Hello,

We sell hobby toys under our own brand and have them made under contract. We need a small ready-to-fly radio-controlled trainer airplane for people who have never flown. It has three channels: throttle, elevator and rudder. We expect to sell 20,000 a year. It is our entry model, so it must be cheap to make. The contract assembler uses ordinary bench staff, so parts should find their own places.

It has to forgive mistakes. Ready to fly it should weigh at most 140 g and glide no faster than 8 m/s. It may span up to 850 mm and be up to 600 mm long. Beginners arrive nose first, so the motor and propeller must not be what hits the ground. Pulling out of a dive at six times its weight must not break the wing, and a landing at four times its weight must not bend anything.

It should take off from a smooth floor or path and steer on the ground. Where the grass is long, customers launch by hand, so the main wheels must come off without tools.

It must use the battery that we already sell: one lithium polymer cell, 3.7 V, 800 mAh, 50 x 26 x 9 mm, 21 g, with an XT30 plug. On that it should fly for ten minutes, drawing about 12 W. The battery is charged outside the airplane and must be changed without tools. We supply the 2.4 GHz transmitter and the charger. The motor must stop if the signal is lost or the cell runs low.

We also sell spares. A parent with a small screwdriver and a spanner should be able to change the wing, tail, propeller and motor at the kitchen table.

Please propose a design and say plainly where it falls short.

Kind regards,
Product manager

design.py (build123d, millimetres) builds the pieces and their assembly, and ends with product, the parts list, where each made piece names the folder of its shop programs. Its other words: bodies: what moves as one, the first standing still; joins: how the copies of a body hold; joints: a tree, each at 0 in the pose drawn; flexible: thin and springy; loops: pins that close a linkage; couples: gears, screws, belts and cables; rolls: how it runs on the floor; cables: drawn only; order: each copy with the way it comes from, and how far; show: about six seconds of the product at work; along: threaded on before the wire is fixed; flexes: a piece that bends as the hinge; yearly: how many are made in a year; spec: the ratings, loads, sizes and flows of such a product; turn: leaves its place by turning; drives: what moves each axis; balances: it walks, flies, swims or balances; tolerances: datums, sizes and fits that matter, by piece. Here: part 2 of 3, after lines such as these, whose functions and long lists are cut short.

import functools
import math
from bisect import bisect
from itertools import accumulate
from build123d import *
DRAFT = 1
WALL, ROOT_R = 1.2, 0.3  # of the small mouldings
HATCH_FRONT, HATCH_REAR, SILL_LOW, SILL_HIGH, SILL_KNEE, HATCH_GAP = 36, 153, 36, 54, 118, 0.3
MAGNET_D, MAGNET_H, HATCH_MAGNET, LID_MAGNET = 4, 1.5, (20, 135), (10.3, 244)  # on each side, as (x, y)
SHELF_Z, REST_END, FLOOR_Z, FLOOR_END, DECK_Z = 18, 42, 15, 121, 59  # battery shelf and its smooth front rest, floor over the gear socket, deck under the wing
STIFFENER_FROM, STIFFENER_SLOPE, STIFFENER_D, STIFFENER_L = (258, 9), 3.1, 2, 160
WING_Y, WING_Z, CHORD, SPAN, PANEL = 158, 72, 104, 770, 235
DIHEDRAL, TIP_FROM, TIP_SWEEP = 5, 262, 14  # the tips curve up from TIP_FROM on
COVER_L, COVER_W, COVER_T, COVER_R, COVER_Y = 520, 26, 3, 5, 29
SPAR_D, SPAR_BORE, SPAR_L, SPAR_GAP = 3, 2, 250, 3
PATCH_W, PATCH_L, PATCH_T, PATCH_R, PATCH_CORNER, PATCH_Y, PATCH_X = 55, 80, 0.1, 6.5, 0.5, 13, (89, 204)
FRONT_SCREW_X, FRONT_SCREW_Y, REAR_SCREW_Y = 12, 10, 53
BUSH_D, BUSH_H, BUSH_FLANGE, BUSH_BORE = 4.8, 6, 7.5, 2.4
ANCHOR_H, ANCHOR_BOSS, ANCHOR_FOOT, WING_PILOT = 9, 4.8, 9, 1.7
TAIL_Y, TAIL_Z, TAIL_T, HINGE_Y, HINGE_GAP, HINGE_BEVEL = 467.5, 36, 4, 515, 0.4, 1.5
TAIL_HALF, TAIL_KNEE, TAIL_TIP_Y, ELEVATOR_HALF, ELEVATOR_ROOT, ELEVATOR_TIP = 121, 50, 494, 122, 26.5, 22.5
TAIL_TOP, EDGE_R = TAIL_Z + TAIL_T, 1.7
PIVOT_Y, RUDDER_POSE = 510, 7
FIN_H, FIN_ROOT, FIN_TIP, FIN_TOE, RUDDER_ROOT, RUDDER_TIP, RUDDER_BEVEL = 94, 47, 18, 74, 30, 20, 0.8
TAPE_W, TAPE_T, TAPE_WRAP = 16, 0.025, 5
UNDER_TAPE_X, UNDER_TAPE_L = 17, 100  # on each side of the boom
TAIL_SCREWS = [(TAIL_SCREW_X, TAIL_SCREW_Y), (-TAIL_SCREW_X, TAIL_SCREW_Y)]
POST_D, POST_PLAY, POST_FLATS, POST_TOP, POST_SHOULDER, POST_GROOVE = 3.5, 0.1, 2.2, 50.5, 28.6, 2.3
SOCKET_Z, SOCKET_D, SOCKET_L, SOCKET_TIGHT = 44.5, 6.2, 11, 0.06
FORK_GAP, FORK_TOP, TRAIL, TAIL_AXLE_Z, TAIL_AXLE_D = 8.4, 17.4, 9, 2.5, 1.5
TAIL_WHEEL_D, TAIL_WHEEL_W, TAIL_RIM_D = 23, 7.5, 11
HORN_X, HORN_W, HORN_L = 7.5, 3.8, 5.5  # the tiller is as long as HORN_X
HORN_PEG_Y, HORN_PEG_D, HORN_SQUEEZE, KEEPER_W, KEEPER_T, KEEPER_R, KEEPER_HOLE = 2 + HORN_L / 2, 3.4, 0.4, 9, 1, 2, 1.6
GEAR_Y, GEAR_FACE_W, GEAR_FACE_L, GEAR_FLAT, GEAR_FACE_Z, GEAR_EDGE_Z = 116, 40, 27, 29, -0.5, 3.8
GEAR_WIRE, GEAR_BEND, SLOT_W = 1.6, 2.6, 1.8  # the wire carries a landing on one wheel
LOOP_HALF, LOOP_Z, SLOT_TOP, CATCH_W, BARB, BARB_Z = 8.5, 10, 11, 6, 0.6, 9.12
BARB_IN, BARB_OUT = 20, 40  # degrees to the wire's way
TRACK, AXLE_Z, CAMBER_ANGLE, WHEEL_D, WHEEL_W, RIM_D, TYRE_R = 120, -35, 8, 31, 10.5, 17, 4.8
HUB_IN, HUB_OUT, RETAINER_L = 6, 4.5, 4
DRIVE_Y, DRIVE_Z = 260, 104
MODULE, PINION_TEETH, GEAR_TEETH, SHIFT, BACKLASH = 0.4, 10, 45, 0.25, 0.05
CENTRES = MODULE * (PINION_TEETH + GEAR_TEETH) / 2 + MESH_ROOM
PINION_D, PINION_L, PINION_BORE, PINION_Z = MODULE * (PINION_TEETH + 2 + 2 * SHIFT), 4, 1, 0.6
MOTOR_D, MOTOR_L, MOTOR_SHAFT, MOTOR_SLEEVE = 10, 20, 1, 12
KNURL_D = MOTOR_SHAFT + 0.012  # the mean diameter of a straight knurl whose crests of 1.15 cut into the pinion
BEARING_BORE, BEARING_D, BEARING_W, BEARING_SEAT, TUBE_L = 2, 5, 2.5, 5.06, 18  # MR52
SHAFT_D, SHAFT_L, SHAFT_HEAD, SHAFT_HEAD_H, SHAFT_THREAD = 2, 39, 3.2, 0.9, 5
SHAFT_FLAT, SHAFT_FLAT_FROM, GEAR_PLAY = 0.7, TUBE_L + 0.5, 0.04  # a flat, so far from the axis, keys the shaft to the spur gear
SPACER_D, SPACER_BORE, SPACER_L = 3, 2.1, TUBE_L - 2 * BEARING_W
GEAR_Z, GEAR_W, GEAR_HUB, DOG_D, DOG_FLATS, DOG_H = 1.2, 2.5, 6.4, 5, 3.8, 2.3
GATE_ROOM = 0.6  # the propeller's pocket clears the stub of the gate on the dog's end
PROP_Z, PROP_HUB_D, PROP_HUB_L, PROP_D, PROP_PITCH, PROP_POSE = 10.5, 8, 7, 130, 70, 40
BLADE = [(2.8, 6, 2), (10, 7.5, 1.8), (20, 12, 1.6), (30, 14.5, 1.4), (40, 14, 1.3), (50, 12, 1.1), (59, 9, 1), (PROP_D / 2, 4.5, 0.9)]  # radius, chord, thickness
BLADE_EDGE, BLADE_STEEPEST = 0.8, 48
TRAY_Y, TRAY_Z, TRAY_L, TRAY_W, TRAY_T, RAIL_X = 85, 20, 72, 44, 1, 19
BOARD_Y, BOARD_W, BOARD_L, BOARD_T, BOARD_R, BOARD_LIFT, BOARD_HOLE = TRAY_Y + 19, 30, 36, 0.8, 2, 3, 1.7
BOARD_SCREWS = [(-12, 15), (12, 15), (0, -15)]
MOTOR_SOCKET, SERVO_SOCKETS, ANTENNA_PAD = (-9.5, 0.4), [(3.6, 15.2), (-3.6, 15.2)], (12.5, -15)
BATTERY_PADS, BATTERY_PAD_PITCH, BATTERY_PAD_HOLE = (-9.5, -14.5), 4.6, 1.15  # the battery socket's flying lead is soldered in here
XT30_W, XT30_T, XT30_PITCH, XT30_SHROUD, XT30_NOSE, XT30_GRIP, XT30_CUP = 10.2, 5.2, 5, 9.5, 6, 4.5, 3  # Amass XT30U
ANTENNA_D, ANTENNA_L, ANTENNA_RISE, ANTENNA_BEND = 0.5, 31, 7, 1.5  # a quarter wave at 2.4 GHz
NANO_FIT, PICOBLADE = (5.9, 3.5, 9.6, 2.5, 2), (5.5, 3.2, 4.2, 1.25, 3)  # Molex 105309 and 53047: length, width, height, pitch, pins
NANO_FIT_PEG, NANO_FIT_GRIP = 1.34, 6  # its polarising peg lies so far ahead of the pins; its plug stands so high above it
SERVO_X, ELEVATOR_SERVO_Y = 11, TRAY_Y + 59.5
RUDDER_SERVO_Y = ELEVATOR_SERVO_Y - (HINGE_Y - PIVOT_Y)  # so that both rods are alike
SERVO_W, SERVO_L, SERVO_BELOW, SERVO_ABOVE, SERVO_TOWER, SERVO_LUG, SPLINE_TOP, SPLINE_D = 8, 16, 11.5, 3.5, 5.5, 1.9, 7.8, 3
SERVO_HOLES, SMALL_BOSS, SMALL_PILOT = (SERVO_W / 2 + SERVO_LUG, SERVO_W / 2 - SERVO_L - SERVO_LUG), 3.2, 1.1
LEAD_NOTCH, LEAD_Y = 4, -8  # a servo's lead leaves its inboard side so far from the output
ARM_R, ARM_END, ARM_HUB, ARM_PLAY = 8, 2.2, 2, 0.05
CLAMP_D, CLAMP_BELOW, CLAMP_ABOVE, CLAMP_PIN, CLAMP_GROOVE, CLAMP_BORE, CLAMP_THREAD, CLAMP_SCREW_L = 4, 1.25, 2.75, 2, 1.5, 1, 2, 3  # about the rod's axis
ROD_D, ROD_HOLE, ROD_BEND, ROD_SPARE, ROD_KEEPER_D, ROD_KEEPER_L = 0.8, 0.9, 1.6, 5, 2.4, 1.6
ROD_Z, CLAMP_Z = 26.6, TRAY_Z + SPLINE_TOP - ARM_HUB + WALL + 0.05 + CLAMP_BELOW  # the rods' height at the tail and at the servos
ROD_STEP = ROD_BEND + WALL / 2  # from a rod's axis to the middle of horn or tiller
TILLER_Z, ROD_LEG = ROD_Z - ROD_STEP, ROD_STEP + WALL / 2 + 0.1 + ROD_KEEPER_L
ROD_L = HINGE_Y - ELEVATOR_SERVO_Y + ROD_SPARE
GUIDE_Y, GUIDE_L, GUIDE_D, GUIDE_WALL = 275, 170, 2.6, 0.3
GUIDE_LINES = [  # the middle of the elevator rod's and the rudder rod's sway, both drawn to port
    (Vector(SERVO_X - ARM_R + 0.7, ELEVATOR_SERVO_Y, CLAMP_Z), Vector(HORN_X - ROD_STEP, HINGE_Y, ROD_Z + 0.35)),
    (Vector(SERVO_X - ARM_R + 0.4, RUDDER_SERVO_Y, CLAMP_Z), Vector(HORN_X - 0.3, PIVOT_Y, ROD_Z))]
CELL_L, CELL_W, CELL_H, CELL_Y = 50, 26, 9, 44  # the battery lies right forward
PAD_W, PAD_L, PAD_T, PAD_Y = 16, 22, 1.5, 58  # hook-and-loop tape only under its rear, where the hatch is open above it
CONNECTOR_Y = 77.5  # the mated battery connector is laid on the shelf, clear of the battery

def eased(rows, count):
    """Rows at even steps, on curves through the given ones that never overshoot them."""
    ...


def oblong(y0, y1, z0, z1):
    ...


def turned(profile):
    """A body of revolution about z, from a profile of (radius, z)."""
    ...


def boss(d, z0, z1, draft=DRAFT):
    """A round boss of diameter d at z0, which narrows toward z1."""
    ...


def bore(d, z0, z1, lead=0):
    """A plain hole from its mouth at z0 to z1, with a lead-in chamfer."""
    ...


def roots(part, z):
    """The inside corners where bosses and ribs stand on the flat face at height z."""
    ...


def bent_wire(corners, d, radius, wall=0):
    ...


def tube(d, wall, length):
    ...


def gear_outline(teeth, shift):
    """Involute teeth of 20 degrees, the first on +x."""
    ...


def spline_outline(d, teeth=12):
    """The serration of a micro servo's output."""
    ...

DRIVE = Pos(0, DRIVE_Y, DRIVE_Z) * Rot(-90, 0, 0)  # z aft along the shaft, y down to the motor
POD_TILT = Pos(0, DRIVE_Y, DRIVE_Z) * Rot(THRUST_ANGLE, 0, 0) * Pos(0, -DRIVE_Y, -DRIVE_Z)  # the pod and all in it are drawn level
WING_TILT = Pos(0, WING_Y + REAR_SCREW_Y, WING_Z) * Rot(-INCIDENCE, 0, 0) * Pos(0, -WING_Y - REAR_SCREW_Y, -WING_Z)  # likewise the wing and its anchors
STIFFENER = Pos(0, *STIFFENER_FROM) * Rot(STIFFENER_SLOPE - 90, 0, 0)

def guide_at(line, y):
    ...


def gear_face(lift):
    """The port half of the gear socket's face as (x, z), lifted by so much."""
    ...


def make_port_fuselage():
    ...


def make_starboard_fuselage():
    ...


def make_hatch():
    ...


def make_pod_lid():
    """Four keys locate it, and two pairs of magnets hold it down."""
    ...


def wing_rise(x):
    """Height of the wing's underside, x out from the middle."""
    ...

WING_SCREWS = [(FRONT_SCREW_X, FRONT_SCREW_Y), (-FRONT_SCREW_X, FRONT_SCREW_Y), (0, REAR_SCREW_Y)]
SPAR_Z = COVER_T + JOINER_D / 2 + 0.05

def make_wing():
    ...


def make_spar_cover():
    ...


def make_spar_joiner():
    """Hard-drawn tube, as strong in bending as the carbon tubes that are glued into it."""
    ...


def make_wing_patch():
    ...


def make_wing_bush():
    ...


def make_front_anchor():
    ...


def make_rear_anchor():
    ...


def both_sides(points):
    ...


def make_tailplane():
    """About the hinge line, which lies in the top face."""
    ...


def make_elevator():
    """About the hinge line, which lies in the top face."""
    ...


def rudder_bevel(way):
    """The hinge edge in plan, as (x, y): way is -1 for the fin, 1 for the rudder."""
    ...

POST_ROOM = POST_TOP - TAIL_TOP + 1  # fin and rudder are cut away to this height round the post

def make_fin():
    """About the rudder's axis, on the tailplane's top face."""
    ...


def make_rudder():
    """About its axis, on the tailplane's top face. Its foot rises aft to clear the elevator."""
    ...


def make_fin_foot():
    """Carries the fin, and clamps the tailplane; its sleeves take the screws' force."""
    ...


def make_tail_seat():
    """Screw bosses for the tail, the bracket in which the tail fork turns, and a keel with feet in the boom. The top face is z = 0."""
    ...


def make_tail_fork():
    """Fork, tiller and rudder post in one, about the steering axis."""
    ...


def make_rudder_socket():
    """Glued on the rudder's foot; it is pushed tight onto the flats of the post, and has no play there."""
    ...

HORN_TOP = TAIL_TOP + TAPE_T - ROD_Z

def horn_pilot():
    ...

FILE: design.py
def make_elevator_horn():
    """About its hole, which lies square under the hinge line. One screw squeezes the elevator between its foot and the keeper."""
    top = TAIL_Z - ROD_Z
    with BuildPart() as horn:
        with BuildSketch(Plane.YZ):
            Polygon((-1.3, 0.75), (1.3, -0.75), (2 + HORN_L - 0.5, top - 0.5), (2.5, top - 0.5), align=None)
            Circle(1.6)
            Circle(ROD_HOLE / 2, mode=Mode.SUBTRACT)
        extrude(amount=WALL / 2, both=True)
        for share, thick in ((0.35, WALL), ((top - 0.5) / top, HORN_W - 0.6)):  # thickens toward its foot
            with BuildSketch(Plane.XY.offset(share * top)):
                with Locations((0, share * HORN_PEG_Y)):
                    Rectangle(thick, 2.2 + 2 * share)
        loft(ruled=True)
        with Locations((0, HORN_PEG_Y, top + HORN_SQUEEZE)):
            Box(HORN_W, HORN_L, 1 + HORN_SQUEEZE, align=(Align.CENTER, Align.CENTER, Align.MAX))
            r, tip = HORN_PEG_D / 2, HORN_TOP - top - HORN_SQUEEZE
            add(turned([(0, 0), (r, 0), (r, tip - 0.3), (r - 0.3, tip), (0, tip)]))
        add(horn_pilot(), mode=Mode.SUBTRACT)
    return horn.part


KEEPER_OUTLINE = oblong(-KEEPER_W / 2, KEEPER_W / 2, 1 - KEEPER_W / 2, 1 + KEEPER_W / 2)


def make_horn_keeper():
    """Lies on top of the elevator, on the horn's peg, and spreads the screw's force over the foam."""
    with BuildPart() as keeper:
        with BuildSketch() as plate:
            Polygon(*KEEPER_OUTLINE, align=None)
            fillet(plate.vertices(), KEEPER_R)
            Circle(KEEPER_HOLE / 2, mode=Mode.SUBTRACT)
        extrude(amount=KEEPER_T)
    return keeper.part


def film(path):
    """The section of a tape that is stuck along a path, on its left."""
    points = [Vector(p) for p in path]
    normals = [(b - a).normalized().rotate(Axis.Z, 90) for a, b in zip(points, points[1:])]
    back = [p + (m + n) * (TAPE_T / (1 + m.dot(n))) for p, m, n in zip(points, [normals[0], *normals], [*normals, normals[-1]])]
    return [(p.X, p.Y) for p in [*points, *back[::-1]]]


def make_elevator_tape():
    """A strip on top, and counter strips that line the groove below and stick to it in the gap, so that neither can peel."""
    with BuildPart() as tape:
        with BuildSketch():
            Rectangle(2 * TAIL_HALF - 6, TAPE_W)
            with Locations((0, -HINGE_GAP / 2)):
                Rectangle(8, TAPE_W, align=(Align.CENTER, Align.MAX), mode=Mode.SUBTRACT)
            with Locations((HORN_X, HORN_PEG_Y)):
                Circle(HORN_PEG_D / 2 + 0.1, mode=Mode.SUBTRACT)
        extrude(amount=TAPE_T)
        with BuildSketch(Plane.YZ.offset(UNDER_TAPE_X)):
            Polygon(*film(both_sides([(TAPE_WRAP, -TAIL_T), (HINGE_GAP / 2 + HINGE_BEVEL, -TAIL_T), (HINGE_GAP / 2, -0.5), (HINGE_GAP / 2, 0)])), align=None)
        mirror(extrude(amount=UNDER_TAPE_L, dir=(1, 0, 0)), about=Plane.YZ)
    return tape.part


def make_rudder_tape():
    """A strip on each side, pressed into the groove until the two stick together."""
    with BuildPart() as tape:
        with BuildSketch(Plane.XY.offset(POST_ROOM + 2)):
            for side in (1, -1):
                edge = lambda way: [Vector(side * x, y) for x, y in [(0, way * HINGE_GAP / 2), *rudder_bevel(way), (TAIL_T / 2, way * (TAPE_W / 2 - 1))]]
                path = [*(p.rotate(Axis.Z, -RUDDER_POSE) for p in edge(1)[::-1]), *edge(-1)]
                Polygon(*film(path[::side]), align=None)
        extrude(amount=FIN_H - POST_ROOM - 6, dir=(0, 0, 1))
    return tape.part


# ======================================================================== landing gear

AXLE_WAY = Vector(1, 0, 0).rotate(Axis.Y, CAMBER_ANGLE)
WHEEL_CENTRE = Vector(TRACK / 2, 0, AXLE_Z)
GEAR_LEG = [Vector(LOOP_HALF, 0, LOOP_Z), Vector(LOOP_HALF, 0, 0.5), WHEEL_CENTRE - AXLE_WAY * (HUB_IN + 1), WHEEL_CENTRE + AXLE_WAY * (HUB_OUT + 0.3 + RETAINER_L)]
GEAR_PATH = [(-p.X, 0, p.Z) for p in GEAR_LEG[::-1]] + [tuple(p) for p in GEAR_LEG]
SLOT_HALF = LOOP_HALF + GEAR_WIRE / 2 + 0.15


def make_gear_wire():
    return bent_wire(GEAR_PATH, GEAR_WIRE, GEAR_BEND)


def gear_slot(upper):
    """The slot above or below the crest of the barb. On landing the legs bear on its flared mouth."""
    end = [(SLOT_HALF, BARB_Z), *([(SLOT_HALF + 0.05, SLOT_TOP + 1)] if upper else [(SLOT_HALF + 0.1, 1.1), (SLOT_HALF + 3.2, -1.5)])]
    with BuildPart() as slot:
        for half, z in end:
            with BuildSketch(Plane.XY.offset(z)):
                Rectangle(2 * half, SLOT_W + 2 * abs(z - BARB_Z) * math.tan(math.radians(0.7)))
        loft(ruled=True)
    return slot.part


def make_gear_socket():
    with BuildPart() as socket:
        with BuildSketch(Plane.XZ):
            Polygon(*both_sides([*gear_face(0)[1:], *gear_face(WALL)[:0:-1]]), align=None)
        extrude(amount=GEAR_FACE_L / 2, both=True)
        with BuildSketch(Plane.XY.offset(GEAR_FACE_Z + WALL)):
            RectangleRounded(2 * (LOOP_HALF + 2.5), SLOT_W + 2 * WALL + 0.3, 1)
        extrude(amount=SLOT_TOP - GEAR_FACE_Z - WALL, taper=DRAFT)
        add([gear_slot(True), gear_slot(False)], mode=Mode.SUBTRACT)
        with BuildSketch(Plane.XZ):  # two slits free a tongue in the rear wall
            with Locations(*[(side * (CATCH_W / 2 + 0.5), 1.2) for side in (1, -1)]):
                Polygon(*both_sides([(0.4, 0), (0.6, SLOT_TOP)]), align=None)
        extrude(amount=-4, mode=Mode.SUBTRACT)
        with BuildSketch(Plane.YZ):  # its barb snaps under the wire's loop, and lets it go again at a pull
            wall, ramp = SLOT_W / 2 + 0.1, lambda angle: (BARB + 0.1) / math.tan(math.radians(angle))
            Polygon((wall, BARB_Z - ramp(BARB_IN)), (SLOT_W / 2 - BARB, BARB_Z), (wall, BARB_Z + ramp(BARB_OUT)), align=None)
        extrude(amount=CATCH_W / 2 - 1, both=True)
    return socket.part


def tyre(d, width, rim, radius):
    with BuildPart() as part:
        with BuildSketch(Plane.XZ) as section:
            Polygon((rim / 2, -width / 2), (d / 2, -width / 2), (d / 2, width / 2), (rim / 2, width / 2), align=None)
            fillet(section.vertices().group_by(Axis.X)[-1], radius)
            fillet(section.vertices().group_by(Axis.X)[0], 0.8)
        revolve(axis=Axis.Z)
    return part.part


def hub(rim, width, axle, inboard, outboard, holes):
    """Rim, web and boss, with draft both ways from the web."""
    r, b, lean = rim / 2, axle / 2 + 1.3, 0.06
    with BuildPart() as part:
        with BuildSketch(Plane.XZ) as section:
            Polygon((axle / 2 + 0.1, -inboard), (b - lean, -inboard), (b, -0.5), (r - 1.1, -0.5), (r - 1, -width / 2), (r - lean, -width / 2), (r, 0),
                    (r - lean, width / 2), (r - 1, width / 2), (r - 1.1, 0.5), (b, 0.5), (b - lean, outboard), (axle / 2 + 0.1, outboard), align=None)
            fillet(section.vertices().filter_by(lambda v: 0.1 < abs(v.Y) < 1), ROOT_R)
        revolve(axis=Axis.Z)
        if holes:
            with PolarLocations((r - 1 + b) / 2, holes):
                Cylinder(1.4, 2, mode=Mode.SUBTRACT)
    return part.part


def make_main_tyre():
    return tyre(WHEEL_D, WHEEL_W, RIM_D, TYRE_R)


def make_main_hub():
    return hub(RIM_D, WHEEL_W - 1, GEAR_WIRE, HUB_IN, HUB_OUT, 5)


def make_tail_tyre():
    return tyre(TAIL_WHEEL_D, TAIL_WHEEL_W, TAIL_RIM_D, 3.3)


def make_tail_hub():
    return hub(TAIL_RIM_D, TAIL_WHEEL_W - 1, TAIL_AXLE_D, FORK_GAP / 2 - 0.2, FORK_GAP / 2 - 0.2, 0)


def make_wheel_retainer():
    with BuildPart() as retainer:
        add(turned([(0, 0), (1.65, 0), (1.7, RETAINER_L - 1.8), (2.5, RETAINER_L - 0.6), (2.5, RETAINER_L), (0, RETAINER_L)]))
        add(bore(GEAR_WIRE + 0.12, 0, RETAINER_L, 0.15), mode=Mode.SUBTRACT)
    return retainer.part


TAIL_AXLE_L, TAIL_AXLE_HEAD, STAKE_D, STAKE_H = FORK_GAP + 2 * WALL + 0.1, 3, 2.3, 0.5
TAIL_AXLE_HEAD_PROFILE = [(0, 1), (TAIL_AXLE_HEAD / 2 - 0.3, 1), (TAIL_AXLE_HEAD / 2, 0.7), (TAIL_AXLE_HEAD / 2, 0), (TAIL_AXLE_D / 2, 0)]


def make_tail_axle():
    """A rivet, as it is after its end has been staked."""
    end = -TAIL_AXLE_L
    return turned([*TAIL_AXLE_HEAD_PROFILE, (TAIL_AXLE_D / 2, end), (STAKE_D / 2, end), (STAKE_D / 2, end - STAKE_H), (0, end - STAKE_H)])


# ======================================================================== propeller drive

def make_gearbox_frame():
    """Both outer rings are glued in, so it is of a plastic that keeps the spacer's length in damp and heat."""
    with BuildPart() as frame:
        with BuildSketch() as plate:
            Polygon(*both_sides([(5, -7), (8, 0), (8, CENTRES + 3), (4, CENTRES + MOTOR_D / 2 + WALL + 1.2)]), align=None)
            fillet(plate.vertices(), 3)
        extrude(amount=-WALL)
        add(boss(BEARING_D + 2 * WALL + 0.2, -WALL, -TUBE_L))
        with BuildSketch(Plane.XY.offset(-WALL)):
            with Locations((0, CENTRES / 2 - 1)):
                Rectangle(WALL + 0.4, 4)
        extrude(amount=1 - MOTOR_SLEEVE, taper=DRAFT)
        with Locations((0, CENTRES)):
            add(boss(MOTOR_D + 2 * WALL + 0.2, -WALL, -WALL - MOTOR_SLEEVE))
        fillet(roots(frame, -WALL), ROOT_R)
        with Locations((0, CENTRES)):
            mouth, r = -WALL - MOTOR_SLEEVE, MOTOR_D / 2 + 0.03
            add(turned([(0, mouth), (r + 0.35, mouth), (r + 0.13, mouth + 0.3), (r, -WALL), (PINION_D / 2 + 0.3, -WALL), (PINION_D / 2 + 0.3, 0), (0, 0)]), mode=Mode.SUBTRACT)
        with BuildSketch(Plane.YZ):  # windows that bare the motor to the cooling air
            with Locations((CENTRES, 0)):
                Polygon(*both_sides([(2.5, -WALL - 3), (3, mouth)]), align=None)
        extrude(amount=MOTOR_D, both=True, mode=Mode.SUBTRACT)
        # the rear bearing takes the thrust; the front seat is 0.2 deeper, so that the nut never loads the balls
        add([bore(BEARING_SEAT, 0, -BEARING_W, 0.3), bore(BEARING_SEAT, -TUBE_L, BEARING_W + 0.2 - TUBE_L, 0.3), boss(4.3, BEARING_W - TUBE_L, -BEARING_W)], mode=Mode.SUBTRACT)
        with Locations((5, 3.6), (-5, 3.6)):  # cooling air
            Cylinder(1.1, 4 * WALL, mode=Mode.SUBTRACT)
    return frame.part


def make_pinion():
    with BuildPart() as pinion:
        extrude(gear_outline(PINION_TEETH, SHIFT), amount=PINION_L, dir=(0, 0, 1))
        add(bore(PINION_BORE, 0, PINION_L), mode=Mode.SUBTRACT)
    return pinion.part


def dog_outline(play):
    with BuildSketch() as dog:
        Circle(DOG_D / 2 + play)
        Rectangle(DOG_D + 1, DOG_FLATS + 2 * play, mode=Mode.INTERSECT)
    return dog.sketch


GEAR_RIM = MODULE * (GEAR_TEETH / 2 - 1.25 - SHIFT) - 1.1


def make_spur_gear():
    """Its dog drives the propeller, which seats on the shoulder all round it; the nut clamps both against the bearings' inner rings.
    A flat in its bore holds the shaft, so that the nut is tightened or undone with a hand on the propeller."""
    with BuildPart() as gear:
        extrude(gear_outline(GEAR_TEETH, -SHIFT).moved(Pos(0, 0, GEAR_Z)), amount=GEAR_W, dir=(0, 0, 1))
        add(boss(2 * GEAR_RIM, GEAR_Z + GEAR_W, GEAR_Z + WALL, 5), mode=Mode.SUBTRACT)
        add(boss(GEAR_HUB, GEAR_Z + WALL, PROP_Z))
        fillet(gear.edges().filter_by_position(Axis.Z, GEAR_Z + WALL - 0.01, GEAR_Z + WALL + 0.01).filter_by(GeomType.CIRCLE), 0.5)
        add(turned([(0, 0), (1.6, 0), (2.4, GEAR_Z), (0, GEAR_Z)]))  # bears on the inner ring only
        extrude(dog_outline(0).moved(Pos(0, 0, PROP_Z)), amount=DOG_H, dir=(0, 0, 1))
        add(bore(SHAFT_D + GEAR_PLAY, 0, GEAR_Z, 0.15), mode=Mode.SUBTRACT)
        with BuildSketch(Plane.XY.offset(GEAR_Z)):
            Circle((SHAFT_D + GEAR_PLAY) / 2)
            with Locations((SHAFT_FLAT + GEAR_PLAY / 2, 0)):
                Rectangle(SHAFT_D, SHAFT_D, align=(Align.MIN, Align.CENTER), mode=Mode.SUBTRACT)
        extrude(amount=PROP_Z + DOG_H, mode=Mode.SUBTRACT)
    return gear.part


def shaft_profile(d, threaded):
    """Head at z < 0; threaded is the diameter of its tip."""
    neck = SHAFT_L - SHAFT_THREAD
    tip = [(d / 2, neck - 0.3), (threaded / 2, neck)] if threaded != d else []
    return [(0, -SHAFT_HEAD_H), (SHAFT_HEAD / 2 - 0.2, -SHAFT_HEAD_H), (SHAFT_HEAD / 2, 0.2 - SHAFT_HEAD_H), (SHAFT_HEAD / 2, 0), (d / 2, 0),
            *tip, (threaded / 2, SHAFT_L - 0.2), (threaded / 2 - 0.15, SHAFT_L), (0, SHAFT_L)]


def make_propeller_shaft():
    with BuildPart() as shaft:
        add(turned(shaft_profile(SHAFT_D, SHAFT_D)))
        with Locations((SHAFT_FLAT, 0, SHAFT_FLAT_FROM)):
            Box(SHAFT_D, SHAFT_D, SHAFT_L, align=(Align.MIN, Align.CENTER, Align.MIN), mode=Mode.SUBTRACT)
    return shaft.part


def make_bearing_spacer():
    return tube(SPACER_D, (SPACER_D - SPACER_BORE) / 2, SPACER_L)


def blade_slope(r):
    return min(PROP_PITCH / (2 * math.pi * r), math.tan(math.radians(BLADE_STEEPEST)))


def blade_section(r, chord, thick):
    """A flat face aft, a cambered back toward the nose, blunt edges along the axis."""
    slope = blade_slope(r)
    stretch = math.hypot(1, slope)
    y, edge = chord / 2 / stretch, BLADE_EDGE * stretch / 2
    at = lambda v, lift: Vector(r, v, PROP_HUB_L / 2 + slope * v + lift)
    back = Edge.make_spline([at(-y, -edge), at(-0.2 * y, edge - thick * stretch), at(y, -edge)], parameters=[0, 0.4, 1])
    return Wire([back, Edge.make_line(at(y, -edge), at(y, edge)), Edge.make_line(at(y, edge), at(-y, edge)), Edge.make_line(at(-y, edge), at(-y, -edge))])


BLADE_ROWS = eased(BLADE, 14)


def make_propeller():
    blade = Solid.make_loft([blade_section(*row) for row in BLADE_ROWS])
    with BuildPart() as propeller:
        add(turned([(0, 0), (PROP_HUB_D / 2 - 0.1, 0), (PROP_HUB_D / 2, PROP_HUB_L / 2), (PROP_HUB_D / 2 - 0.1, PROP_HUB_L), (0, PROP_HUB_L)]))
        add([blade, blade.rotate(Axis.Z, 180)])
        extrude(dog_outline(0.08), amount=DOG_H + GATE_ROOM, dir=(0, 0, 1), mode=Mode.SUBTRACT)
        add(bore(SHAFT_D + 0.12, PROP_HUB_L, 0), mode=Mode.SUBTRACT)
    return propeller.part


# ======================================================================== control unit and linkage

SERVOS = [(SERVO_X, ELEVATOR_SERVO_Y), (-SERVO_X, RUDDER_SERVO_Y)]


def make_tray():
    """Holds the board and both servos as one unit. The top face is z = 0."""
    with BuildPart() as tray:
        with BuildSketch():
            with Locations((0, TRAY_Y + TRAY_L / 2)):
                RectangleRounded(TRAY_W, TRAY_L, 3)
            with Locations(*[(x, y + (SERVO_W - SERVO_L) / 2) for x, y in SERVOS]):
                Rectangle(SERVO_W + 0.2, SERVO_L + 0.2, mode=Mode.SUBTRACT)
            with Locations((0, BOARD_Y)):  # lightening windows; the servo leads come up through the second
                RectangleRounded(BOARD_W - 2, BOARD_L - 14, 3, mode=Mode.SUBTRACT)
            with Locations((0, RUDDER_SERVO_Y - 3)):
                RectangleRounded(8, 28, 3, mode=Mode.SUBTRACT)
            with Locations(*[(x / 2, y + LEAD_Y) for x, y in SERVOS]):  # a notch passes each servo's lead as the servo goes in
                Rectangle(SERVO_X / 2, LEAD_NOTCH, mode=Mode.SUBTRACT)
        extrude(amount=-TRAY_T)
        with Locations(*[(x, BOARD_Y + y) for x, y in BOARD_SCREWS]):
            add(boss(SMALL_BOSS, 0, BOARD_LIFT))
            add(bore(SMALL_PILOT, BOARD_LIFT, -TRAY_T, 0.2), mode=Mode.SUBTRACT)
        with Locations(*[(x, y + hole) for x, y in SERVOS for hole in SERVO_HOLES]):
            add(boss(SMALL_BOSS, -TRAY_T, -3.5))
            add(bore(SMALL_PILOT, 0, -3.5, 0.2), mode=Mode.SUBTRACT)
    return tray.part


def pin_spots(centre, kind):
    *_, pitch, pins = kind
    return [(centre[0] + (k - (pins - 1) / 2) * pitch, centre[1]) for k in range(pins)]


BOARD_SOCKETS = [(MOTOR_SOCKET, NANO_FIT, 1.2), *[(centre, PICOBLADE, 0.5) for centre in SERVO_SOCKETS]]  # with the holes for their pins
BATTERY_PINS = pin_spots(BATTERY_PADS, (BATTERY_PAD_PITCH, 2))  # plus, minus


def make_control_board():
    """Receiver, speed controller and servo outputs."""
    with BuildPart() as board:
        with BuildSketch():
            RectangleRounded(BOARD_W, BOARD_L, BOARD_R)
            with Locations(*BOARD_SCREWS):
                Circle(BOARD_HOLE / 2, mode=Mode.SUBTRACT)
            for centre, kind, hole in BOARD_SOCKETS:
                with Locations(*pin_spots(centre, kind)):
                    Circle(hole / 2, mode=Mode.SUBTRACT)
            with Locations((MOTOR_SOCKET[0], MOTOR_SOCKET[1] - NANO_FIT_PEG)):
                Circle(0.65, mode=Mode.SUBTRACT)
            with Locations(*BATTERY_PINS):
                Circle(BATTERY_PAD_HOLE / 2, mode=Mode.SUBTRACT)
            with Locations(ANTENNA_PAD):
                Circle(ANTENNA_D / 2 + 0.05, mode=Mode.SUBTRACT)
        extrude(amount=BOARD_T)
    return board.part


ANTENNA_PATH = [(0, 0, -0.5), (0, 0, BOARD_T + ANTENNA_RISE), (0, ANTENNA_L - ANTENNA_RISE, BOARD_T + ANTENNA_RISE)]


def make_antenna():
    """Lies aft along the port wall, out of the way of the battery."""
    return bent_wire(ANTENNA_PATH, ANTENNA_D, ANTENNA_BEND)


def make_servo_arm():
    """About the top of the servo's spline, with the arm toward +x. The rod clamp swivels in its eye."""
    with BuildPart() as arm:
        with BuildSketch(Plane.XY.offset(-ARM_HUB)):
            with Locations((ARM_R / 2, 0)):
                SlotCenterToCenter(ARM_R, 2 * ARM_END)
            with Locations((ARM_R, 0)):
                Circle((CLAMP_PIN + ARM_PLAY) / 2, mode=Mode.SUBTRACT)
        extrude(amount=WALL)
        add(bore(5, -ARM_HUB, WALL))
        extrude(spline_outline(SPLINE_D + 0.04), amount=ARM_HUB, dir=(0, 0, -1), mode=Mode.SUBTRACT)
        add(bore(1.6, WALL, 0), mode=Mode.SUBTRACT)
    return arm.part


ROD_PATH = [(0, -ROD_L, 0), (0, 0, 0), (0, 0, -ROD_LEG)]


def make_pushrod():
    """About the corner of its bent end, which is the pin in horn or tiller. The straight end is fed in from the tail."""
    return bent_wire(ROD_PATH, ROD_D, ROD_BEND)


def make_rod_keeper():
    """Glued on the rod's end beyond horn or tiller, where it carries none of the rod's force."""
    with BuildPart() as keeper:
        add(bore(ROD_KEEPER_D, 0, ROD_KEEPER_L))
        add(bore(ROD_HOLE, ROD_KEEPER_L, 0, 0.15), mode=Mode.SUBTRACT)
    return keeper.part


def make_guide_tube():
    return tube(GUIDE_D, GUIDE_WALL, GUIDE_L)


# ======================================================================== bought parts

def make_motor():
    """Coreless 10 x 20; the front face is z = 0."""
    with BuildPart() as can:
        add(turned([(0, 0), (MOTOR_D / 2 - 0.3, 0), (MOTOR_D / 2, -0.3), (MOTOR_D / 2, -MOTOR_L), (0, -MOTOR_L)]))
        add(bore(MOTOR_SHAFT + 0.04, 0, 2 - MOTOR_L), mode=Mode.SUBTRACT)
        with Locations((1.5, 0, -MOTOR_L - 0.5), (-1.5, 0, -MOTOR_L - 0.5)):  # terminals
            Box(0.3, 1.2, 1)
    return can.part


def make_motor_rotor():
    """A fine straight knurl raises the shaft's end for the pinion."""
    with BuildPart() as rotor:
        add([bore(MOTOR_SHAFT, 2.1 - MOTOR_L, WALL + PINION_Z), bore(KNURL_D, WALL + PINION_Z, WALL + PINION_Z + PINION_L)])
    return rotor.part


def make_bearing_outer():
    return tube(BEARING_D, 0.85, BEARING_W)


def make_bearing_inner():
    return tube(3.2, (3.2 - BEARING_BORE) / 2, BEARING_W)


def make_servo():
    """A 2 g servo, about its output on the underside of its lugs."""
    with BuildPart() as case:
        with BuildSketch(Plane.XY.offset(-SERVO_BELOW)):
            with Locations((0, (SERVO_W - SERVO_L) / 2)):
                RectangleRounded(SERVO_W, SERVO_L, 0.6)
        extrude(amount=SERVO_BELOW + SERVO_ABOVE)
        with BuildSketch():
            with Locations((0, (SERVO_W - SERVO_L) / 2)):
                RectangleRounded(SERVO_W - 2, SERVO_L + 2 * SERVO_LUG + 3, 1)
            with Locations(*[(0, y) for y in SERVO_HOLES]):
                Circle(0.8, mode=Mode.SUBTRACT)
        extrude(amount=1)
        add([bore(SERVO_W - 0.4, SERVO_ABOVE, SERVO_TOWER), bore(3.6, SERVO_ABOVE, SERVO_TOWER - 0.4).moved(Pos(0, -4.6, 0))])
        add(bore(SPLINE_D + 0.1, SERVO_TOWER, 1), mode=Mode.SUBTRACT)
    return case.part


def make_servo_output():
    with BuildPart() as output:
        add(bore(SPLINE_D, 1.05, SERVO_TOWER + 0.2))
        extrude(spline_outline(SPLINE_D).moved(Pos(0, 0, SERVO_TOWER + 0.2)), amount=SPLINE_TOP - SERVO_TOWER - 0.2, dir=(0, 0, 1))
        add(bore(SMALL_PILOT, SPLINE_TOP, SPLINE_TOP - 4), mode=Mode.SUBTRACT)
    return output.part


def make_socket(kind):
    """A keyed header, standing on the board's top face."""
    length, width, height, *_ = kind
    with BuildPart() as socket:
        Box(length, width, height, align=(Align.CENTER, Align.CENTER, Align.MIN))
        with Locations((0, 0, 1.2)):
            Box(length - 1.2, width - 1.2, height, align=(Align.CENTER, Align.CENTER, Align.MIN), mode=Mode.SUBTRACT)
        with Locations((0, width / 2, 1.2)):
            Box(1.6, 1.4, height, align=(Align.CENTER, Align.CENTER, Align.MIN), mode=Mode.SUBTRACT)
        with Locations(*pin_spots((0, 0), kind)):
            add(bore(kind[3] * 0.3, 0, -BOARD_T - 1))
        if kind == NANO_FIT:  # guard for the latch, and peg
            with BuildSketch():
                with Locations((0, -width / 2)):
                    Rectangle(5.2, 2.85, align=(Align.CENTER, Align.MAX))
                    Rectangle(4.2, 2.35, align=(Align.CENTER, Align.MAX), mode=Mode.SUBTRACT)
            extrude(amount=height)
            add(bore(1.1, 0, -BOARD_T - 0.6).moved(Pos(0, -NANO_FIT_PEG)))
    return socket.part


def make_plug(kind):
    length, width, height, *_ = kind
    with BuildPart() as plug:
        with Locations((0, 0, 1.2)):
            Box(length - 1.17, width - 1.17, height + 0.3, align=(Align.CENTER, Align.CENTER, Align.MIN))
        with Locations((0, width / 2 - 0.6, 2)):
            Box(1.4, 1, height - 0.5, align=(Align.CENTER, Align.CENTER, Align.MIN))
        if kind == NANO_FIT:  # body and latch lever
            with BuildSketch(Plane.YZ):
                Polygon(*[(y - width / 2, z + height) for y, z in ((0.5, 0.1), (0.5, 1.5), (-1, 1.5), (-1, 5), (-1.8, 5), (-1.8, -4), (-1, -4), (-1, 0.1))], align=None)
            extrude(amount=1.6, both=True)
            with Locations((0, 0, height + 0.1)):
                Box(length, width, NANO_FIT_GRIP - 0.1, align=(Align.CENTER, Align.CENTER, Align.MIN))
    return plug.part


def xt30_outline(inset=0):
    """Two chamfered corners key the pair."""
    with BuildSketch() as outline:
        Rectangle(XT30_T - 2 * inset, XT30_W - 2 * inset)
        chamfer(outline.vertices().group_by(Axis.Y)[-1], 1.3 - inset / 2)
    return outline.sketch


def make_battery_socket():
    """On the board's flying lead; its mouth is z = 0."""
    with BuildPart() as socket:
        extrude(xt30_outline(), amount=-XT30_SHROUD)
        extrude(xt30_outline(0.7), amount=-XT30_NOSE - 0.2, mode=Mode.SUBTRACT)
        with GridLocations(0, XT30_PITCH, 1, 2):  # solder cups under their sleeves
            add(bore(2.8, -XT30_SHROUD, -XT30_SHROUD - XT30_CUP))
    return socket.part


def make_battery_plug():
    """On the battery's lead; its shoulder is z = 0."""
    with BuildPart() as plug:
        extrude(xt30_outline(), amount=XT30_GRIP)
        extrude(xt30_outline(0.685), amount=-XT30_NOSE)
        with GridLocations(0, XT30_PITCH, 1, 2):
            add(bore(2.8, XT30_GRIP, XT30_GRIP + XT30_CUP))
    return plug.part


CLAMP_CLIP_Z = -CLAMP_BELOW - WALL - 0.1  # the top of the clip's groove


def make_rod_clamp():
    """A pushrod connector, about the rod's axis: slacken its screw, set the surface to neutral, and tighten."""
    r, pin, groove, low = CLAMP_D / 2, CLAMP_PIN / 2, CLAMP_GROOVE / 2, CLAMP_CLIP_Z - 0.45
    with BuildPart() as clamp:
        add(turned([(0, CLAMP_ABOVE), (r, CLAMP_ABOVE), (r, -CLAMP_BELOW), (pin, -CLAMP_BELOW), (pin, CLAMP_CLIP_Z), (groove, CLAMP_CLIP_Z), (groove, low),
                    (pin, low), (pin, low - 0.4), (pin - 0.3, low - 0.7), (0, low - 0.7)]))
        add(bore(CLAMP_THREAD, CLAMP_ABOVE, 0), mode=Mode.SUBTRACT)
        add(bore(CLAMP_BORE, r, -r, 0.3).moved(Pos(0, 0, (CLAMP_BORE - ROD_D) / 2) * Rot(-90, 0, 0)), mode=Mode.SUBTRACT)
    return clamp.part

def make_clamp_screw():
    """Pan head M2 x 3."""
    with BuildPart() as screw:
        r = CLAMP_THREAD / 2
        add(turned([(0, 1.6), (1.2, 1.6), (2, 0.7), (2, 0), (r, 0), (r, 0.25 - CLAMP_SCREW_L), (r - 0.25, -CLAMP_SCREW_L), (0, -CLAMP_SCREW_L)]))
        with BuildSketch(Plane.XY.offset(1.6)):
            Rectangle(2, 0.5)
            Rectangle(0.5, 2)
        extrude(amount=-1, mode=Mode.SUBTRACT)
    return screw.part


def make_battery():
    with BuildPart() as cell:
        Box(CELL_W, CELL_L, CELL_H, align=(Align.CENTER, Align.CENTER, Align.MIN))
        fillet(cell.edges().filter_by(Axis.Y), 2.5)
    return cell.part


def make_battery_pad():
    with BuildPart() as pad:
        Box(PAD_W, PAD_L, PAD_T, align=(Align.CENTER, Align.CENTER, Align.MIN))
    return pad.part


def make_magnet():
    return bore(MAGNET_D, 0, MAGNET_H)


def make_screw(d, length, head, height):
    """Pan head with a cross recess, thread-forming."""
    with BuildPart() as screw:
        add(turned([(0, height), (0.34 * head, height), (head / 2, 0.58 * height), (head / 2, 0), (d / 2, 0), (d / 2, 0.8 * d - length), (0.1 * d, -length), (0, -length)]))
        with BuildSketch(Plane.XY.offset(height)):
            Rectangle(0.5 * head, 0.13 * head)
            Rectangle(0.13 * head, 0.5 * head)
        extrude(amount=-0.6 * height, mode=Mode.SUBTRACT)
    return screw.part


def make_propeller_nut():
    with BuildPart() as nut:
        with BuildSketch():
            RegularPolygon(2, 6, major_radius=False)
        extrude(amount=1.6)
        add(turned([(0, 1.6), (1.9, 1.6), (1.6, 2.2), (0, 2.2)]))
        add(bore(SHAFT_D, 0, 2.2), mode=Mode.SUBTRACT)
    return nut.part


def e_clip(groove, d, thick):
    with BuildPart() as clip:
        with BuildSketch():
            Circle(d / 2)
            Circle(groove / 2, mode=Mode.SUBTRACT)
            Polygon(*both_sides([(0.41 * groove, 0), (0.41 * groove, 0.35 * groove), (0.7 * groove, d / 2 + 0.1)]), align=None, mode=Mode.SUBTRACT)
        extrude(amount=thick)
    return clip.part


def make_post_clip():
    return e_clip(POST_GROOVE, 6, 0.6)


def make_clamp_clip():
    return e_clip(CLAMP_GROOVE, 4, 0.4)


# ======================================================================== places

MAIN_DROP = (WHEEL_D / 2 - TYRE_R) * math.cos(math.radians(CAMBER_ANGLE)) + (WHEEL_W / 2 - TYRE_R) * math.sin(math.radians(CAMBER_ANGLE)) + TYRE_R
WHEELBASE, AXLE_RISE = PIVOT_Y + TRAIL - GEAR_Y, TAIL_AXLE_Z - AXLE_Z
NOSE_UP = math.degrees(math.atan2(AXLE_RISE, WHEELBASE) + math.asin((MAIN_DROP - TAIL_WHEEL_D / 2) / math.hypot(AXLE_RISE, WHEELBASE)))
STANCE = Pos(0, GEAR_Y, MAIN_DROP) * Rot(-NOSE_UP, 0, 0) * Pos(0, -GEAR_Y, -AXLE_Z)

SIDES = (1, -1)  # port, starboard
WING = STANCE * WING_TILT * Pos(0, WING_Y, WING_Z)
PANELS = [WING * Rot(0, -side * DIHEDRAL, 0) for side in SIDES]
NACELLE = STANCE * POD_TILT
SHAFT = NACELLE * DRIVE
MOTOR = SHAFT * Pos(0, CENTRES, -WALL)
PROP = SHAFT * Rot(0, 0, -PROP_POSE)
TAILPLANE = STANCE * Pos(0, HINGE_Y, TAIL_TOP)
FORK = STANCE * Pos(0, PIVOT_Y, 0) * Rot(0, 0, -RUDDER_POSE)
TAIL_WHEEL = FORK * Pos(0, TRAIL, TAIL_AXLE_Z) * Rot(0, 90, 0)
WHEELS = [STANCE * Pos(side * TRACK / 2, GEAR_Y, AXLE_Z) * Rot(0, side * (90 + CAMBER_ANGLE), 0) for side in SIDES]
TRAY = STANCE * Pos(0, 0, TRAY_Z)
BOARD = TRAY * Pos(0, BOARD_Y, BOARD_LIFT)
SOCKETS = [BOARD * Pos(*centre, BOARD_T) for centre, *_ in BOARD_SOCKETS]
SERVO_PLACES = [TRAY * Pos(x, y, 0) for x, y in SERVOS]
ARM_POSE = math.degrees(math.asin(HORN_X * math.sin(math.radians(RUDDER_POSE)) / ARM_R))
OUTPUTS = [SERVO_PLACES[0] * Rot(0, 0, 180), SERVO_PLACES[1] * Rot(0, 0, ARM_POSE)]
HOOKS = [(output * Pos(ARM_R, 0, CLAMP_Z - TRAY_Z)).position for output in OUTPUTS]
PINS = [(STANCE * Pos(HORN_X, HINGE_Y, ROD_Z)).position, (FORK * Pos(-HORN_X, 0, TILLER_Z)).position]
ACROSS, FORWARD, UP = ((Rot(-NOSE_UP, 0, 0) * Pos(*unit)).position for unit in ((1, 0, 0), (0, -1, 0), (0, 0, 1)))
CORNERS = [PINS[0] - ACROSS * ROD_STEP, PINS[1] + UP * ROD_STEP]


def along(origin, aft, up):
    """A place with y along aft, and z as near to up as that allows."""
    across = aft.cross(up)
    return Plane(origin, across, across.cross(aft)).location


RODS = [along(corner, corner - hook, up) for hook, corner, up in zip(HOOKS, CORNERS, (-ACROSS, UP))]
CLAMPS = [along(hook, corner - hook, UP) for hook, corner in zip(HOOKS, CORNERS)]
GUIDE_ENDS = [[Vector(side * p.X, p.Y, p.Z) for p in (guide_at(line, GUIDE_Y), line[1])] for side, line in zip(SIDES, GUIDE_LINES)]
GUIDES = [STANCE * Plane(start, z_dir=end - start).location for start, end in GUIDE_ENDS]
PAD_Z = SHELF_Z + 0.15
CELL_TOP = PAD_Z + PAD_T + CELL_H
CONNECTOR_X, CONNECTOR_Z = (XT30_SHROUD - XT30_GRIP) / 2, SHELF_Z + XT30_T / 2
CONNECTOR = STANCE * Pos(CONNECTOR_X, CONNECTOR_Y, CONNECTOR_Z) * Rot(0, 90, 0)
PINION_POSE = 270 + (PROP_POSE + 90) * GEAR_TEETH / PINION_TEETH + 180 / PINION_TEETH  # so that the teeth mesh

if __name__ == "__main__":
    wing_screw, tail_screw, small_screw = make_screw(2.2, 13, 4.2, 1.8), make_screw(1.7, 10, 3.2, 1.4), make_screw(1.4, 4, 2.7, 1.15)
    spar, patch, wing_bush, magnet = tube(SPAR_D, (SPAR_D - SPAR_BORE) / 2, SPAR_L), make_wing_patch(), make_wing_bush(), make_magnet()
    main_tyre, main_hub, retainer = make_main_tyre(), make_main_hub(), make_wheel_retainer()
    servo, servo_output, servo_arm, pushrod, guide_tube = make_servo(), make_servo_output(), make_servo_arm(), make_pushrod(), make_guide_tube()
    rod_keeper, rod_clamp, clamp_screw, clamp_clip = make_rod_keeper(), make_rod_clamp(), make_clamp_screw(), make_clamp_clip()
    assembly = Compound(children=[
        STANCE * make_port_fuselage(),  # Port fuselage-1
        STANCE * make_starboard_fuselage(),  # Starboard fuselage-1
        STANCE * STIFFENER * bore(STIFFENER_D, 0, STIFFENER_L),  # Boom stiffener-1
        STANCE * make_hatch(),  # Hatch-1
        NACELLE * make_pod_lid(),  # Pod lid-1
        *[seat * Pos(side * x, y, z + lift) * magnet for lift in (-MAGNET_H, 0) for seat, (x, y), z in ((STANCE, HATCH_MAGNET, SILL_HIGH), (NACELLE, LID_MAGNET, DRIVE_Z)) for side in SIDES],  # Magnet
        STANCE * Pos(0, PAD_Y, PAD_Z) * make_battery_pad(),  # Battery pad-1
        STANCE * Pos(0, CELL_Y, PAD_Z + PAD_T) * make_battery(),  # Battery-1
        WING * make_wing(),  # Wing-1
        WING * make_spar_cover(),  # Spar cover-1
        *[WING * Pos(0, COVER_Y, SPAR_Z) * Rot(0, side * (90 - DIHEDRAL), 0) * Pos(0, 0, SPAR_GAP) * spar for side in SIDES],  # Spar tube
        WING * Pos(0, COVER_Y, SPAR_Z) * make_spar_joiner(),  # Spar joiner-1
        *[panel * Pos(side * x, PATCH_Y, -PATCH_T) * patch for side, panel in zip(SIDES, PANELS) for x in PATCH_X],  # Wing patch
        *[WING * Pos(x, y, wing_rise(x)) * wing_bush for x, y in WING_SCREWS],  # Wing bush
        *[WING * Pos(x, y, wing_rise(x) + BUSH_H) * wing_screw for x, y in WING_SCREWS],  # Wing screw
        WING * Pos(0, FRONT_SCREW_Y, wing_rise(FRONT_SCREW_X) - ANCHOR_H) * make_front_anchor(),  # Front anchor-1
        WING * Pos(0, REAR_SCREW_Y, -ANCHOR_H) * make_rear_anchor(),  # Rear anchor-1
        STANCE * Pos(0, 0, TAIL_Z) * make_tail_seat(),  # Tail seat-1
        TAILPLANE * make_tailplane(),  # Tailplane-1
        TAILPLANE * make_elevator(),  # Elevator-1
        TAILPLANE * make_elevator_tape(),  # Elevator tape-1
        STANCE * Pos(HORN_X, HINGE_Y, ROD_Z) * make_elevator_horn(),  # Elevator horn-1
        TAILPLANE * Pos(HORN_X, HORN_PEG_Y, TAPE_T) * make_horn_keeper(),  # Horn keeper-1
        TAILPLANE * Pos(HORN_X, HORN_PEG_Y, TAPE_T + KEEPER_T) * make_screw(1.4, 5, 2.7, 1.15),  # Horn screw-1
        STANCE * Pos(0, 0, TAIL_TOP) * make_fin_foot(),  # Fin foot-1
        STANCE * Pos(0, PIVOT_Y, TAIL_TOP) * make_fin(),  # Fin-1
        STANCE * Pos(0, PIVOT_Y, TAIL_TOP) * make_rudder_tape(),  # Rudder tape-1
        FORK * Pos(0, 0, TAIL_TOP) * make_rudder(),  # Rudder-1
        FORK * Pos(0, 0, SOCKET_Z) * make_rudder_socket(),  # Rudder socket-1
        *[STANCE * Pos(x, y, TAIL_TOP + WALL) * tail_screw for x, y in TAIL_SCREWS],  # Tail screw
        FORK * make_tail_fork(),  # Tail fork-1
        FORK * Pos(0, 0, TAIL_Z + 0.12) * Rot(0, 0, 180) * make_post_clip(),  # Post clip-1
        TAIL_WHEEL * Pos(0, 0, FORK_GAP / 2 + WALL) * make_tail_axle(),  # Tail axle-1
        TAIL_WHEEL * make_tail_hub(),  # Tail hub-1
        TAIL_WHEEL * make_tail_tyre(),  # Tail tyre-1
        STANCE * Pos(0, GEAR_Y, 0) * make_gear_socket(),  # Gear socket-1
        STANCE * Pos(0, GEAR_Y, 0) * make_gear_wire(),  # Gear wire-1
        *[wheel * main_hub for wheel in WHEELS],  # Main hub
        *[wheel * main_tyre for wheel in WHEELS],  # Main tyre
        *[wheel * Pos(0, 0, HUB_OUT + 0.3) * retainer for wheel in WHEELS],  # Wheel retainer
        SHAFT * make_gearbox_frame(),  # Gearbox frame-1
        MOTOR * make_motor(),  # Motor-1
        MOTOR * make_motor_rotor(),  # Motor rotor-1
        MOTOR * Pos(0, 0, WALL + PINION_Z) * Rot(0, 0, PINION_POSE) * make_pinion(),  # Pinion-1
        *[SHAFT * Pos(0, 0, z) * make_bearing_outer() for z in (-TUBE_L, -BEARING_W)],  # Bearing outer ring
        *[SHAFT * Pos(0, 0, z) * make_bearing_inner() for z in (-TUBE_L, -BEARING_W)],  # Bearing inner ring
        PROP * Pos(0, 0, BEARING_W - TUBE_L) * make_bearing_spacer(),  # Bearing spacer-1
        PROP * Pos(0, 0, -TUBE_L) * make_propeller_shaft(),  # Propeller shaft-1
        PROP * make_spur_gear(),  # Spur gear-1
        PROP * Pos(0, 0, PROP_Z) * make_propeller(),  # Propeller-1
        PROP * Pos(0, 0, PROP_Z + PROP_HUB_L) * tube(5, 1.4, 0.3),  # Propeller washer-1
        PROP * Pos(0, 0, PROP_Z + PROP_HUB_L + 0.3) * make_propeller_nut(),  # Propeller nut-1
        TRAY * make_tray(),  # Tray-1
        BOARD * make_control_board(),  # Control board-1
        *[BOARD * Pos(x, y, BOARD_T) * small_screw for x, y in BOARD_SCREWS],  # Board screw
        BOARD * Pos(*ANTENNA_PAD) * Rot(0, 0, -18) * make_antenna(),  # Antenna-1
        CONNECTOR * make_battery_socket(),  # Battery socket-1
        CONNECTOR * make_battery_plug(),  # Battery plug-1
        SOCKETS[0] * make_socket(NANO_FIT),  # Motor socket-1
        SOCKETS[0] * make_plug(NANO_FIT),  # Motor plug-1
        *[place * make_socket(PICOBLADE) for place in SOCKETS[1:]],  # Servo socket
        *[place * make_plug(PICOBLADE) for place in SOCKETS[1:]],  # Servo plug
        *[place * servo for place in SERVO_PLACES],  # Servo
        *[place * Pos(0, y, 1) * small_screw for place in SERVO_PLACES for y in SERVO_HOLES],  # Servo screw
        *[place * servo_output for place in OUTPUTS],  # Servo output
        *[place * Pos(0, 0, SPLINE_TOP) * servo_arm for place in OUTPUTS],  # Servo arm
        *[place * Pos(0, 0, SPLINE_TOP + WALL) * small_screw for place in OUTPUTS],  # Arm screw
        *[place * pushrod for place in RODS],  # Pushrod
        *[place * Pos(0, 0, -ROD_LEG) * rod_keeper for place in RODS],  # Rod keeper
        *[place * rod_clamp for place in CLAMPS],  # Rod clamp
        *[place * Pos(0, 0, ROD_D / 2 + CLAMP_SCREW_L) * clamp_screw for place in CLAMPS],  # Clamp screw
        *[place * Pos(0, 0, CLAMP_CLIP_Z - 0.42) * clamp_clip for place in CLAMPS],  # Clamp clip
        *[place * guide_tube for place in GUIDES],  # Guide tube
    ])


# ======================================================================== product

def at(place, x=0, y=0, z=0):
    return list((place * Pos(x, y, z)).position)


def way(place, x=0, y=0, z=0):
    return list(((place * Pos(x, y, z)).position - place.position).normalized())


def copies(name, count):
    return [f"{name}-{k + 1}" for k in range(count)]


def put(names, place, direction, travel):
    return {"put": names if isinstance(names, list) else [names], "from": way(place, *direction), "travel": travel}


def made(name, material, finish, **more):
    return {name: {"folder": name.lower().replace(" ", "_"), "material": material, "finish": finish, **more}}


def lead(d, colour, points):
    """A cable through (point, direction) pairs in airframe coordinates."""
    return {"d": d, "finish": colour + " rubber", "through": [["airframe", at(STANCE, *point), way(STANCE, *heading)] for point, heading in points]}


def plug_top(socket, pin):
    centre, kind, _ = BOARD_SOCKETS[socket]
    x, y = pin_spots(centre, kind)[pin]
    return x, BOARD_Y + y, TRAY_Z + BOARD_LIFT + BOARD_T + kind[2] + (NANO_FIT_GRIP if kind == NANO_FIT else 1.5)


def battery_leads(pin, colour):
    """From the battery to its plug, and from the socket to the board: long enough to lift the pair out above the sill."""
    (x, y), cup_y = BATTERY_PINS[pin], CONNECTOR_Y + (pin - 0.5) * XT30_PITCH
    cup_x, wide, rear = (XT30_SHROUD + XT30_GRIP) / 2 + XT30_CUP, 17, CELL_Y + CELL_L / 2
    return [lead(1.5, colour, [((-4 * pin, rear, CELL_TOP - 3), (0, 1, 0)), ((1 - 4 * pin, cup_y, 34), (0.2, 0, 1)), ((9, cup_y, 42), (1, 0, 0)), ((wide, cup_y, 29), (0, 0, -1)), ((cup_x, cup_y, CONNECTOR_Z), (-1, 0, 0))]),
            lead(1.5, colour, [((-cup_x, cup_y, CONNECTOR_Z), (-1, 0, 0)), ((-wide, cup_y, 28), (0, 0, 1)), ((x - 2 - 2 * pin, (cup_y + BOARD_Y + y) / 2, 44 - 5 * pin), (0.4 + 0.5 * pin, 1, 0)),
                               ((x, BOARD_Y + y, 32), (0, 0, -1)), ((x, BOARD_Y + y, TRAY_Z + BOARD_LIFT + BOARD_T), (0, 0, -1))])]


def motor_lead(pin, colour):
    x, y, z = plug_top(0, pin)
    side, shaft = 2 * pin - 1, DRIVE_Y - 27
    terminal = at(POD_TILT, 1.5 * side, DRIVE_Y - WALL - MOTOR_L - 1, DRIVE_Z - CENTRES)
    return lead(1.2, colour, [(terminal, way(POD_TILT, y=-1)), ((0.9 * side, shaft, 84), (0, 0, -1)), ((0.9 * side, shaft, 56), (0, 0, -1)),
                              ((side - 2, 220, 44), (0, -1, 0)), ((x, BOARD_Y + 21, z + 7), (0, -1, 0)), ((x, y, z), (0, 0, -1))])


def servo_lead(k, pin, colour):
    (x, y), side, top, beside = SERVOS[k], SIDES[k], plug_top(1 + k, pin), 0.7 * (pin - 1)
    return lead(0.6, colour, [((x - side * SERVO_W / 2, y + LEAD_Y - side * beside, TRAY_Z - 8), (-side, 0, 0)), ((side * 2 + beside, BOARD_Y + 23.5, TRAY_Z - 1), (0, 0, 1)),
                              ((side * 2.4 + beside, BOARD_Y + 22.5, top[2] + 1), (0, 0, 1)), ((side * 3 + beside, BOARD_Y + 19, top[2] + 4.5), (0, -1, 0)), (top, (0, 0, -1))])


PORT, STARBOARD, AHEAD, BEHIND, ABOVE, BELOW = (1, 0, 0), (-1, 0, 0), (0, -1, 0), (0, 1, 0), (0, 0, 1), (0, 0, -1)
HALVES, MAGNETS = ["Port fuselage-1", "Starboard fuselage-1"], copies("Magnet", 8)
SWAY = {"tilt": [-1, 1], "lean": [-1, 1], "turn": [-45, 45]}
TAPE_NAME = f"clear hinge tape {TAPE_W} wide, polyester film {TAPE_T} with acrylic adhesive for polypropylene, on both faces"
MOTOR_NAME, SERVO_NAME, BEARING_NAME = "coreless brushed DC motor 10 x 20, 3.7 V 3 A 11 W, 38000 rpm, knurled shaft", "micro servo 2 g, 3.7 V, 0.018 N m", "ball bearing MR52ZZ 2 x 5 x 2.5"

product = {
    "name": "RC trainer airplane",
    "yearly": 20000,
    "pieces": {
        **made("Port fuselage", "foam", "white foam"), **made("Starboard fuselage", "foam", "white foam"), **made("Hatch", "foam", "black foam"), **made("Pod lid", "foam", "white foam"),
        **made("Wing", "foam", "white foam"), **made("Spar cover", "foam", "white foam"),
        **made("Tailplane", "foam", "white foam"), **made("Elevator", "foam", "white foam"), **made("Fin", "foam", "white foam"), **made("Rudder", "foam", "white foam"),
        **made("Main tyre", "foam", "black foam"), **made("Tail tyre", "foam", "black foam"),
        **made("Wing patch", "PET", "#2c4a4f plastic"),
        **made("Spar joiner", "stainless spring steel 301", "stainless steel"),
        **made("Wing bush", "ABS", "white plastic"), **made("Front anchor", "ABS", "black plastic"), **made("Rear anchor", "ABS", "black plastic"),
        **made("Tail seat", "ABS", "black plastic"), **made("Fin foot", "ABS", "white plastic"), **made("Rudder socket", "ABS", "white plastic"),
        **made("Elevator horn", "PA6", "black plastic"), **made("Horn keeper", "ABS", "white plastic"), **made("Tail fork", "PA6-GF30", "black plastic"),
        **made("Tail axle", "cold-heading steel C10C", "blackened steel", set=True), **made("Tail hub", "ABS", "black plastic"),
        **made("Gear socket", "ABS", "black plastic"), **made("Gear wire", "stainless spring steel 301", "stainless steel", flexible=True),
        **made("Main hub", "ABS", "black plastic"), **made("Wheel retainer", "PA6", "black plastic"),
        **made("Gearbox frame", "PBT-GF30", "black plastic"), **made("Pinion", "brass C360", "brass"), **made("Spur gear", "acetal (POM)", "white plastic"),
        **made("Propeller shaft", "stainless steel 304", "stainless steel"), **made("Bearing spacer", "brass C360", "brass"), **made("Propeller", "PP", "black plastic"),
        **made("Tray", "ABS", "black plastic"), **made("Control board", "FR4", "green"), **made("Antenna", "copper", "copper"), **made("Servo arm", "PA6", "white plastic"),
        **made("Pushrod", "stainless spring steel 301", "stainless steel"), **made("Guide tube", "PA6", "white plastic"), **made("Rod keeper", "PA6", "black plastic"),
        "Rod clamp": {"bought": "pushrod connector 4 x 4 for wire to 1 mm, 2 mm pin", "finish": "brass", "material": "brass C360", "grams": 0.38,
                      "threads": [{"male": False, "d": CLAMP_THREAD, "pitch": 0.4, "from": [0, 0, CLAMP_ABOVE], "to": [0, 0, 0]}]},
        "Motor": {"bought": MOTOR_NAME, "finish": "nickel steel", "grams": 6.4},
        "Motor rotor": {"bought": MOTOR_NAME, "finish": "steel", "grams": 0.15},
        "Servo": {"bought": SERVO_NAME, "finish": "black plastic", "grams": 2},
        "Servo output": {"bought": SERVO_NAME, "finish": "white plastic", "material": "acetal (POM)", "grams": 0.06},
        "Bearing outer ring": {"bought": BEARING_NAME, "finish": "steel", "grams": 0.13},
        "Bearing inner ring": {"bought": BEARING_NAME, "finish": "steel", "grams": 0.07},
        "Battery": {"bought": "lithium polymer battery 1S 3.7 V 800 mAh 30C, 50 x 26 x 9, protected against deep discharge and short circuit", "finish": "#b8bcc2 plastic", "grams": 21},
        "Battery pad": {"bought": "self-adhesive hook-and-loop tape 16 x 22, both halves", "finish": "black fabric", "material": "fabric", "grams": 0.2},
        "Battery socket": {"bought": "Amass XT30U-M socket, 2 pins, 15 A, 1000 matings", "finish": "yellow plastic", "grams": 0.9},
        "Battery plug": {"bought": "Amass XT30U-F plug, 2 pins, 15 A, 1000 matings", "finish": "yellow plastic", "grams": 1.1},
        "Motor socket": {"bought": "Molex Nano-Fit socket 105309, key B, 2 pins, 6.5 A", "finish": "white plastic", "grams": 0.35},
        "Motor plug": {"bought": "Molex Nano-Fit plug 105307, key B, 2 pins, 6.5 A", "finish": "white plastic", "grams": 0.3},
        "Servo socket": {"bought": "Molex PicoBlade socket, 3 pins, 1 A", "finish": "white plastic", "grams": 0.07},
        "Servo plug": {"bought": "Molex PicoBlade plug, 3 pins, 1 A", "finish": "white plastic", "grams": 0.05},
        "Spar tube": {"bought": "pultruded carbon tube 3 x 2 x 250", "finish": "black", "material": "carbon fibre", "grams": 1.5},
        "Boom stiffener": {"bought": "pultruded carbon rod 2 x 160", "finish": "black", "material": "carbon fibre", "grams": 0.8},
        **{name: {"bought": TAPE_NAME, "finish": "clear", "material": "PET", "grams": grams, "flexible": True} for name, grams in (("Elevator tape", 0.45), ("Rudder tape", 0.16))},
        "Magnet": {"bought": "MAGNET 4x1.5"},
        "Wing screw": {"bought": "TAPPING 2.2x13"}, "Tail screw": {"bought": "TAPPING 1.7x10"}, "Horn screw": {"bought": "TAPPING 1.4x5"},
        "Board screw": {"bought": "TAPPING 1.4x4"}, "Servo screw": {"bought": "TAPPING 1.4x4"}, "Arm screw": {"bought": "TAPPING 1.4x4"},
        "Propeller nut": {"bought": "ISO10511 M2"}, "Propeller washer": {"bought": "ISO7089 M2"}, "Post clip": {"bought": "DIN6799 2.3"},
        "Clamp screw": {"bought": "ISO7045 M2x3"}, "Clamp clip": {"bought": "DIN6799 1.5"},
    },
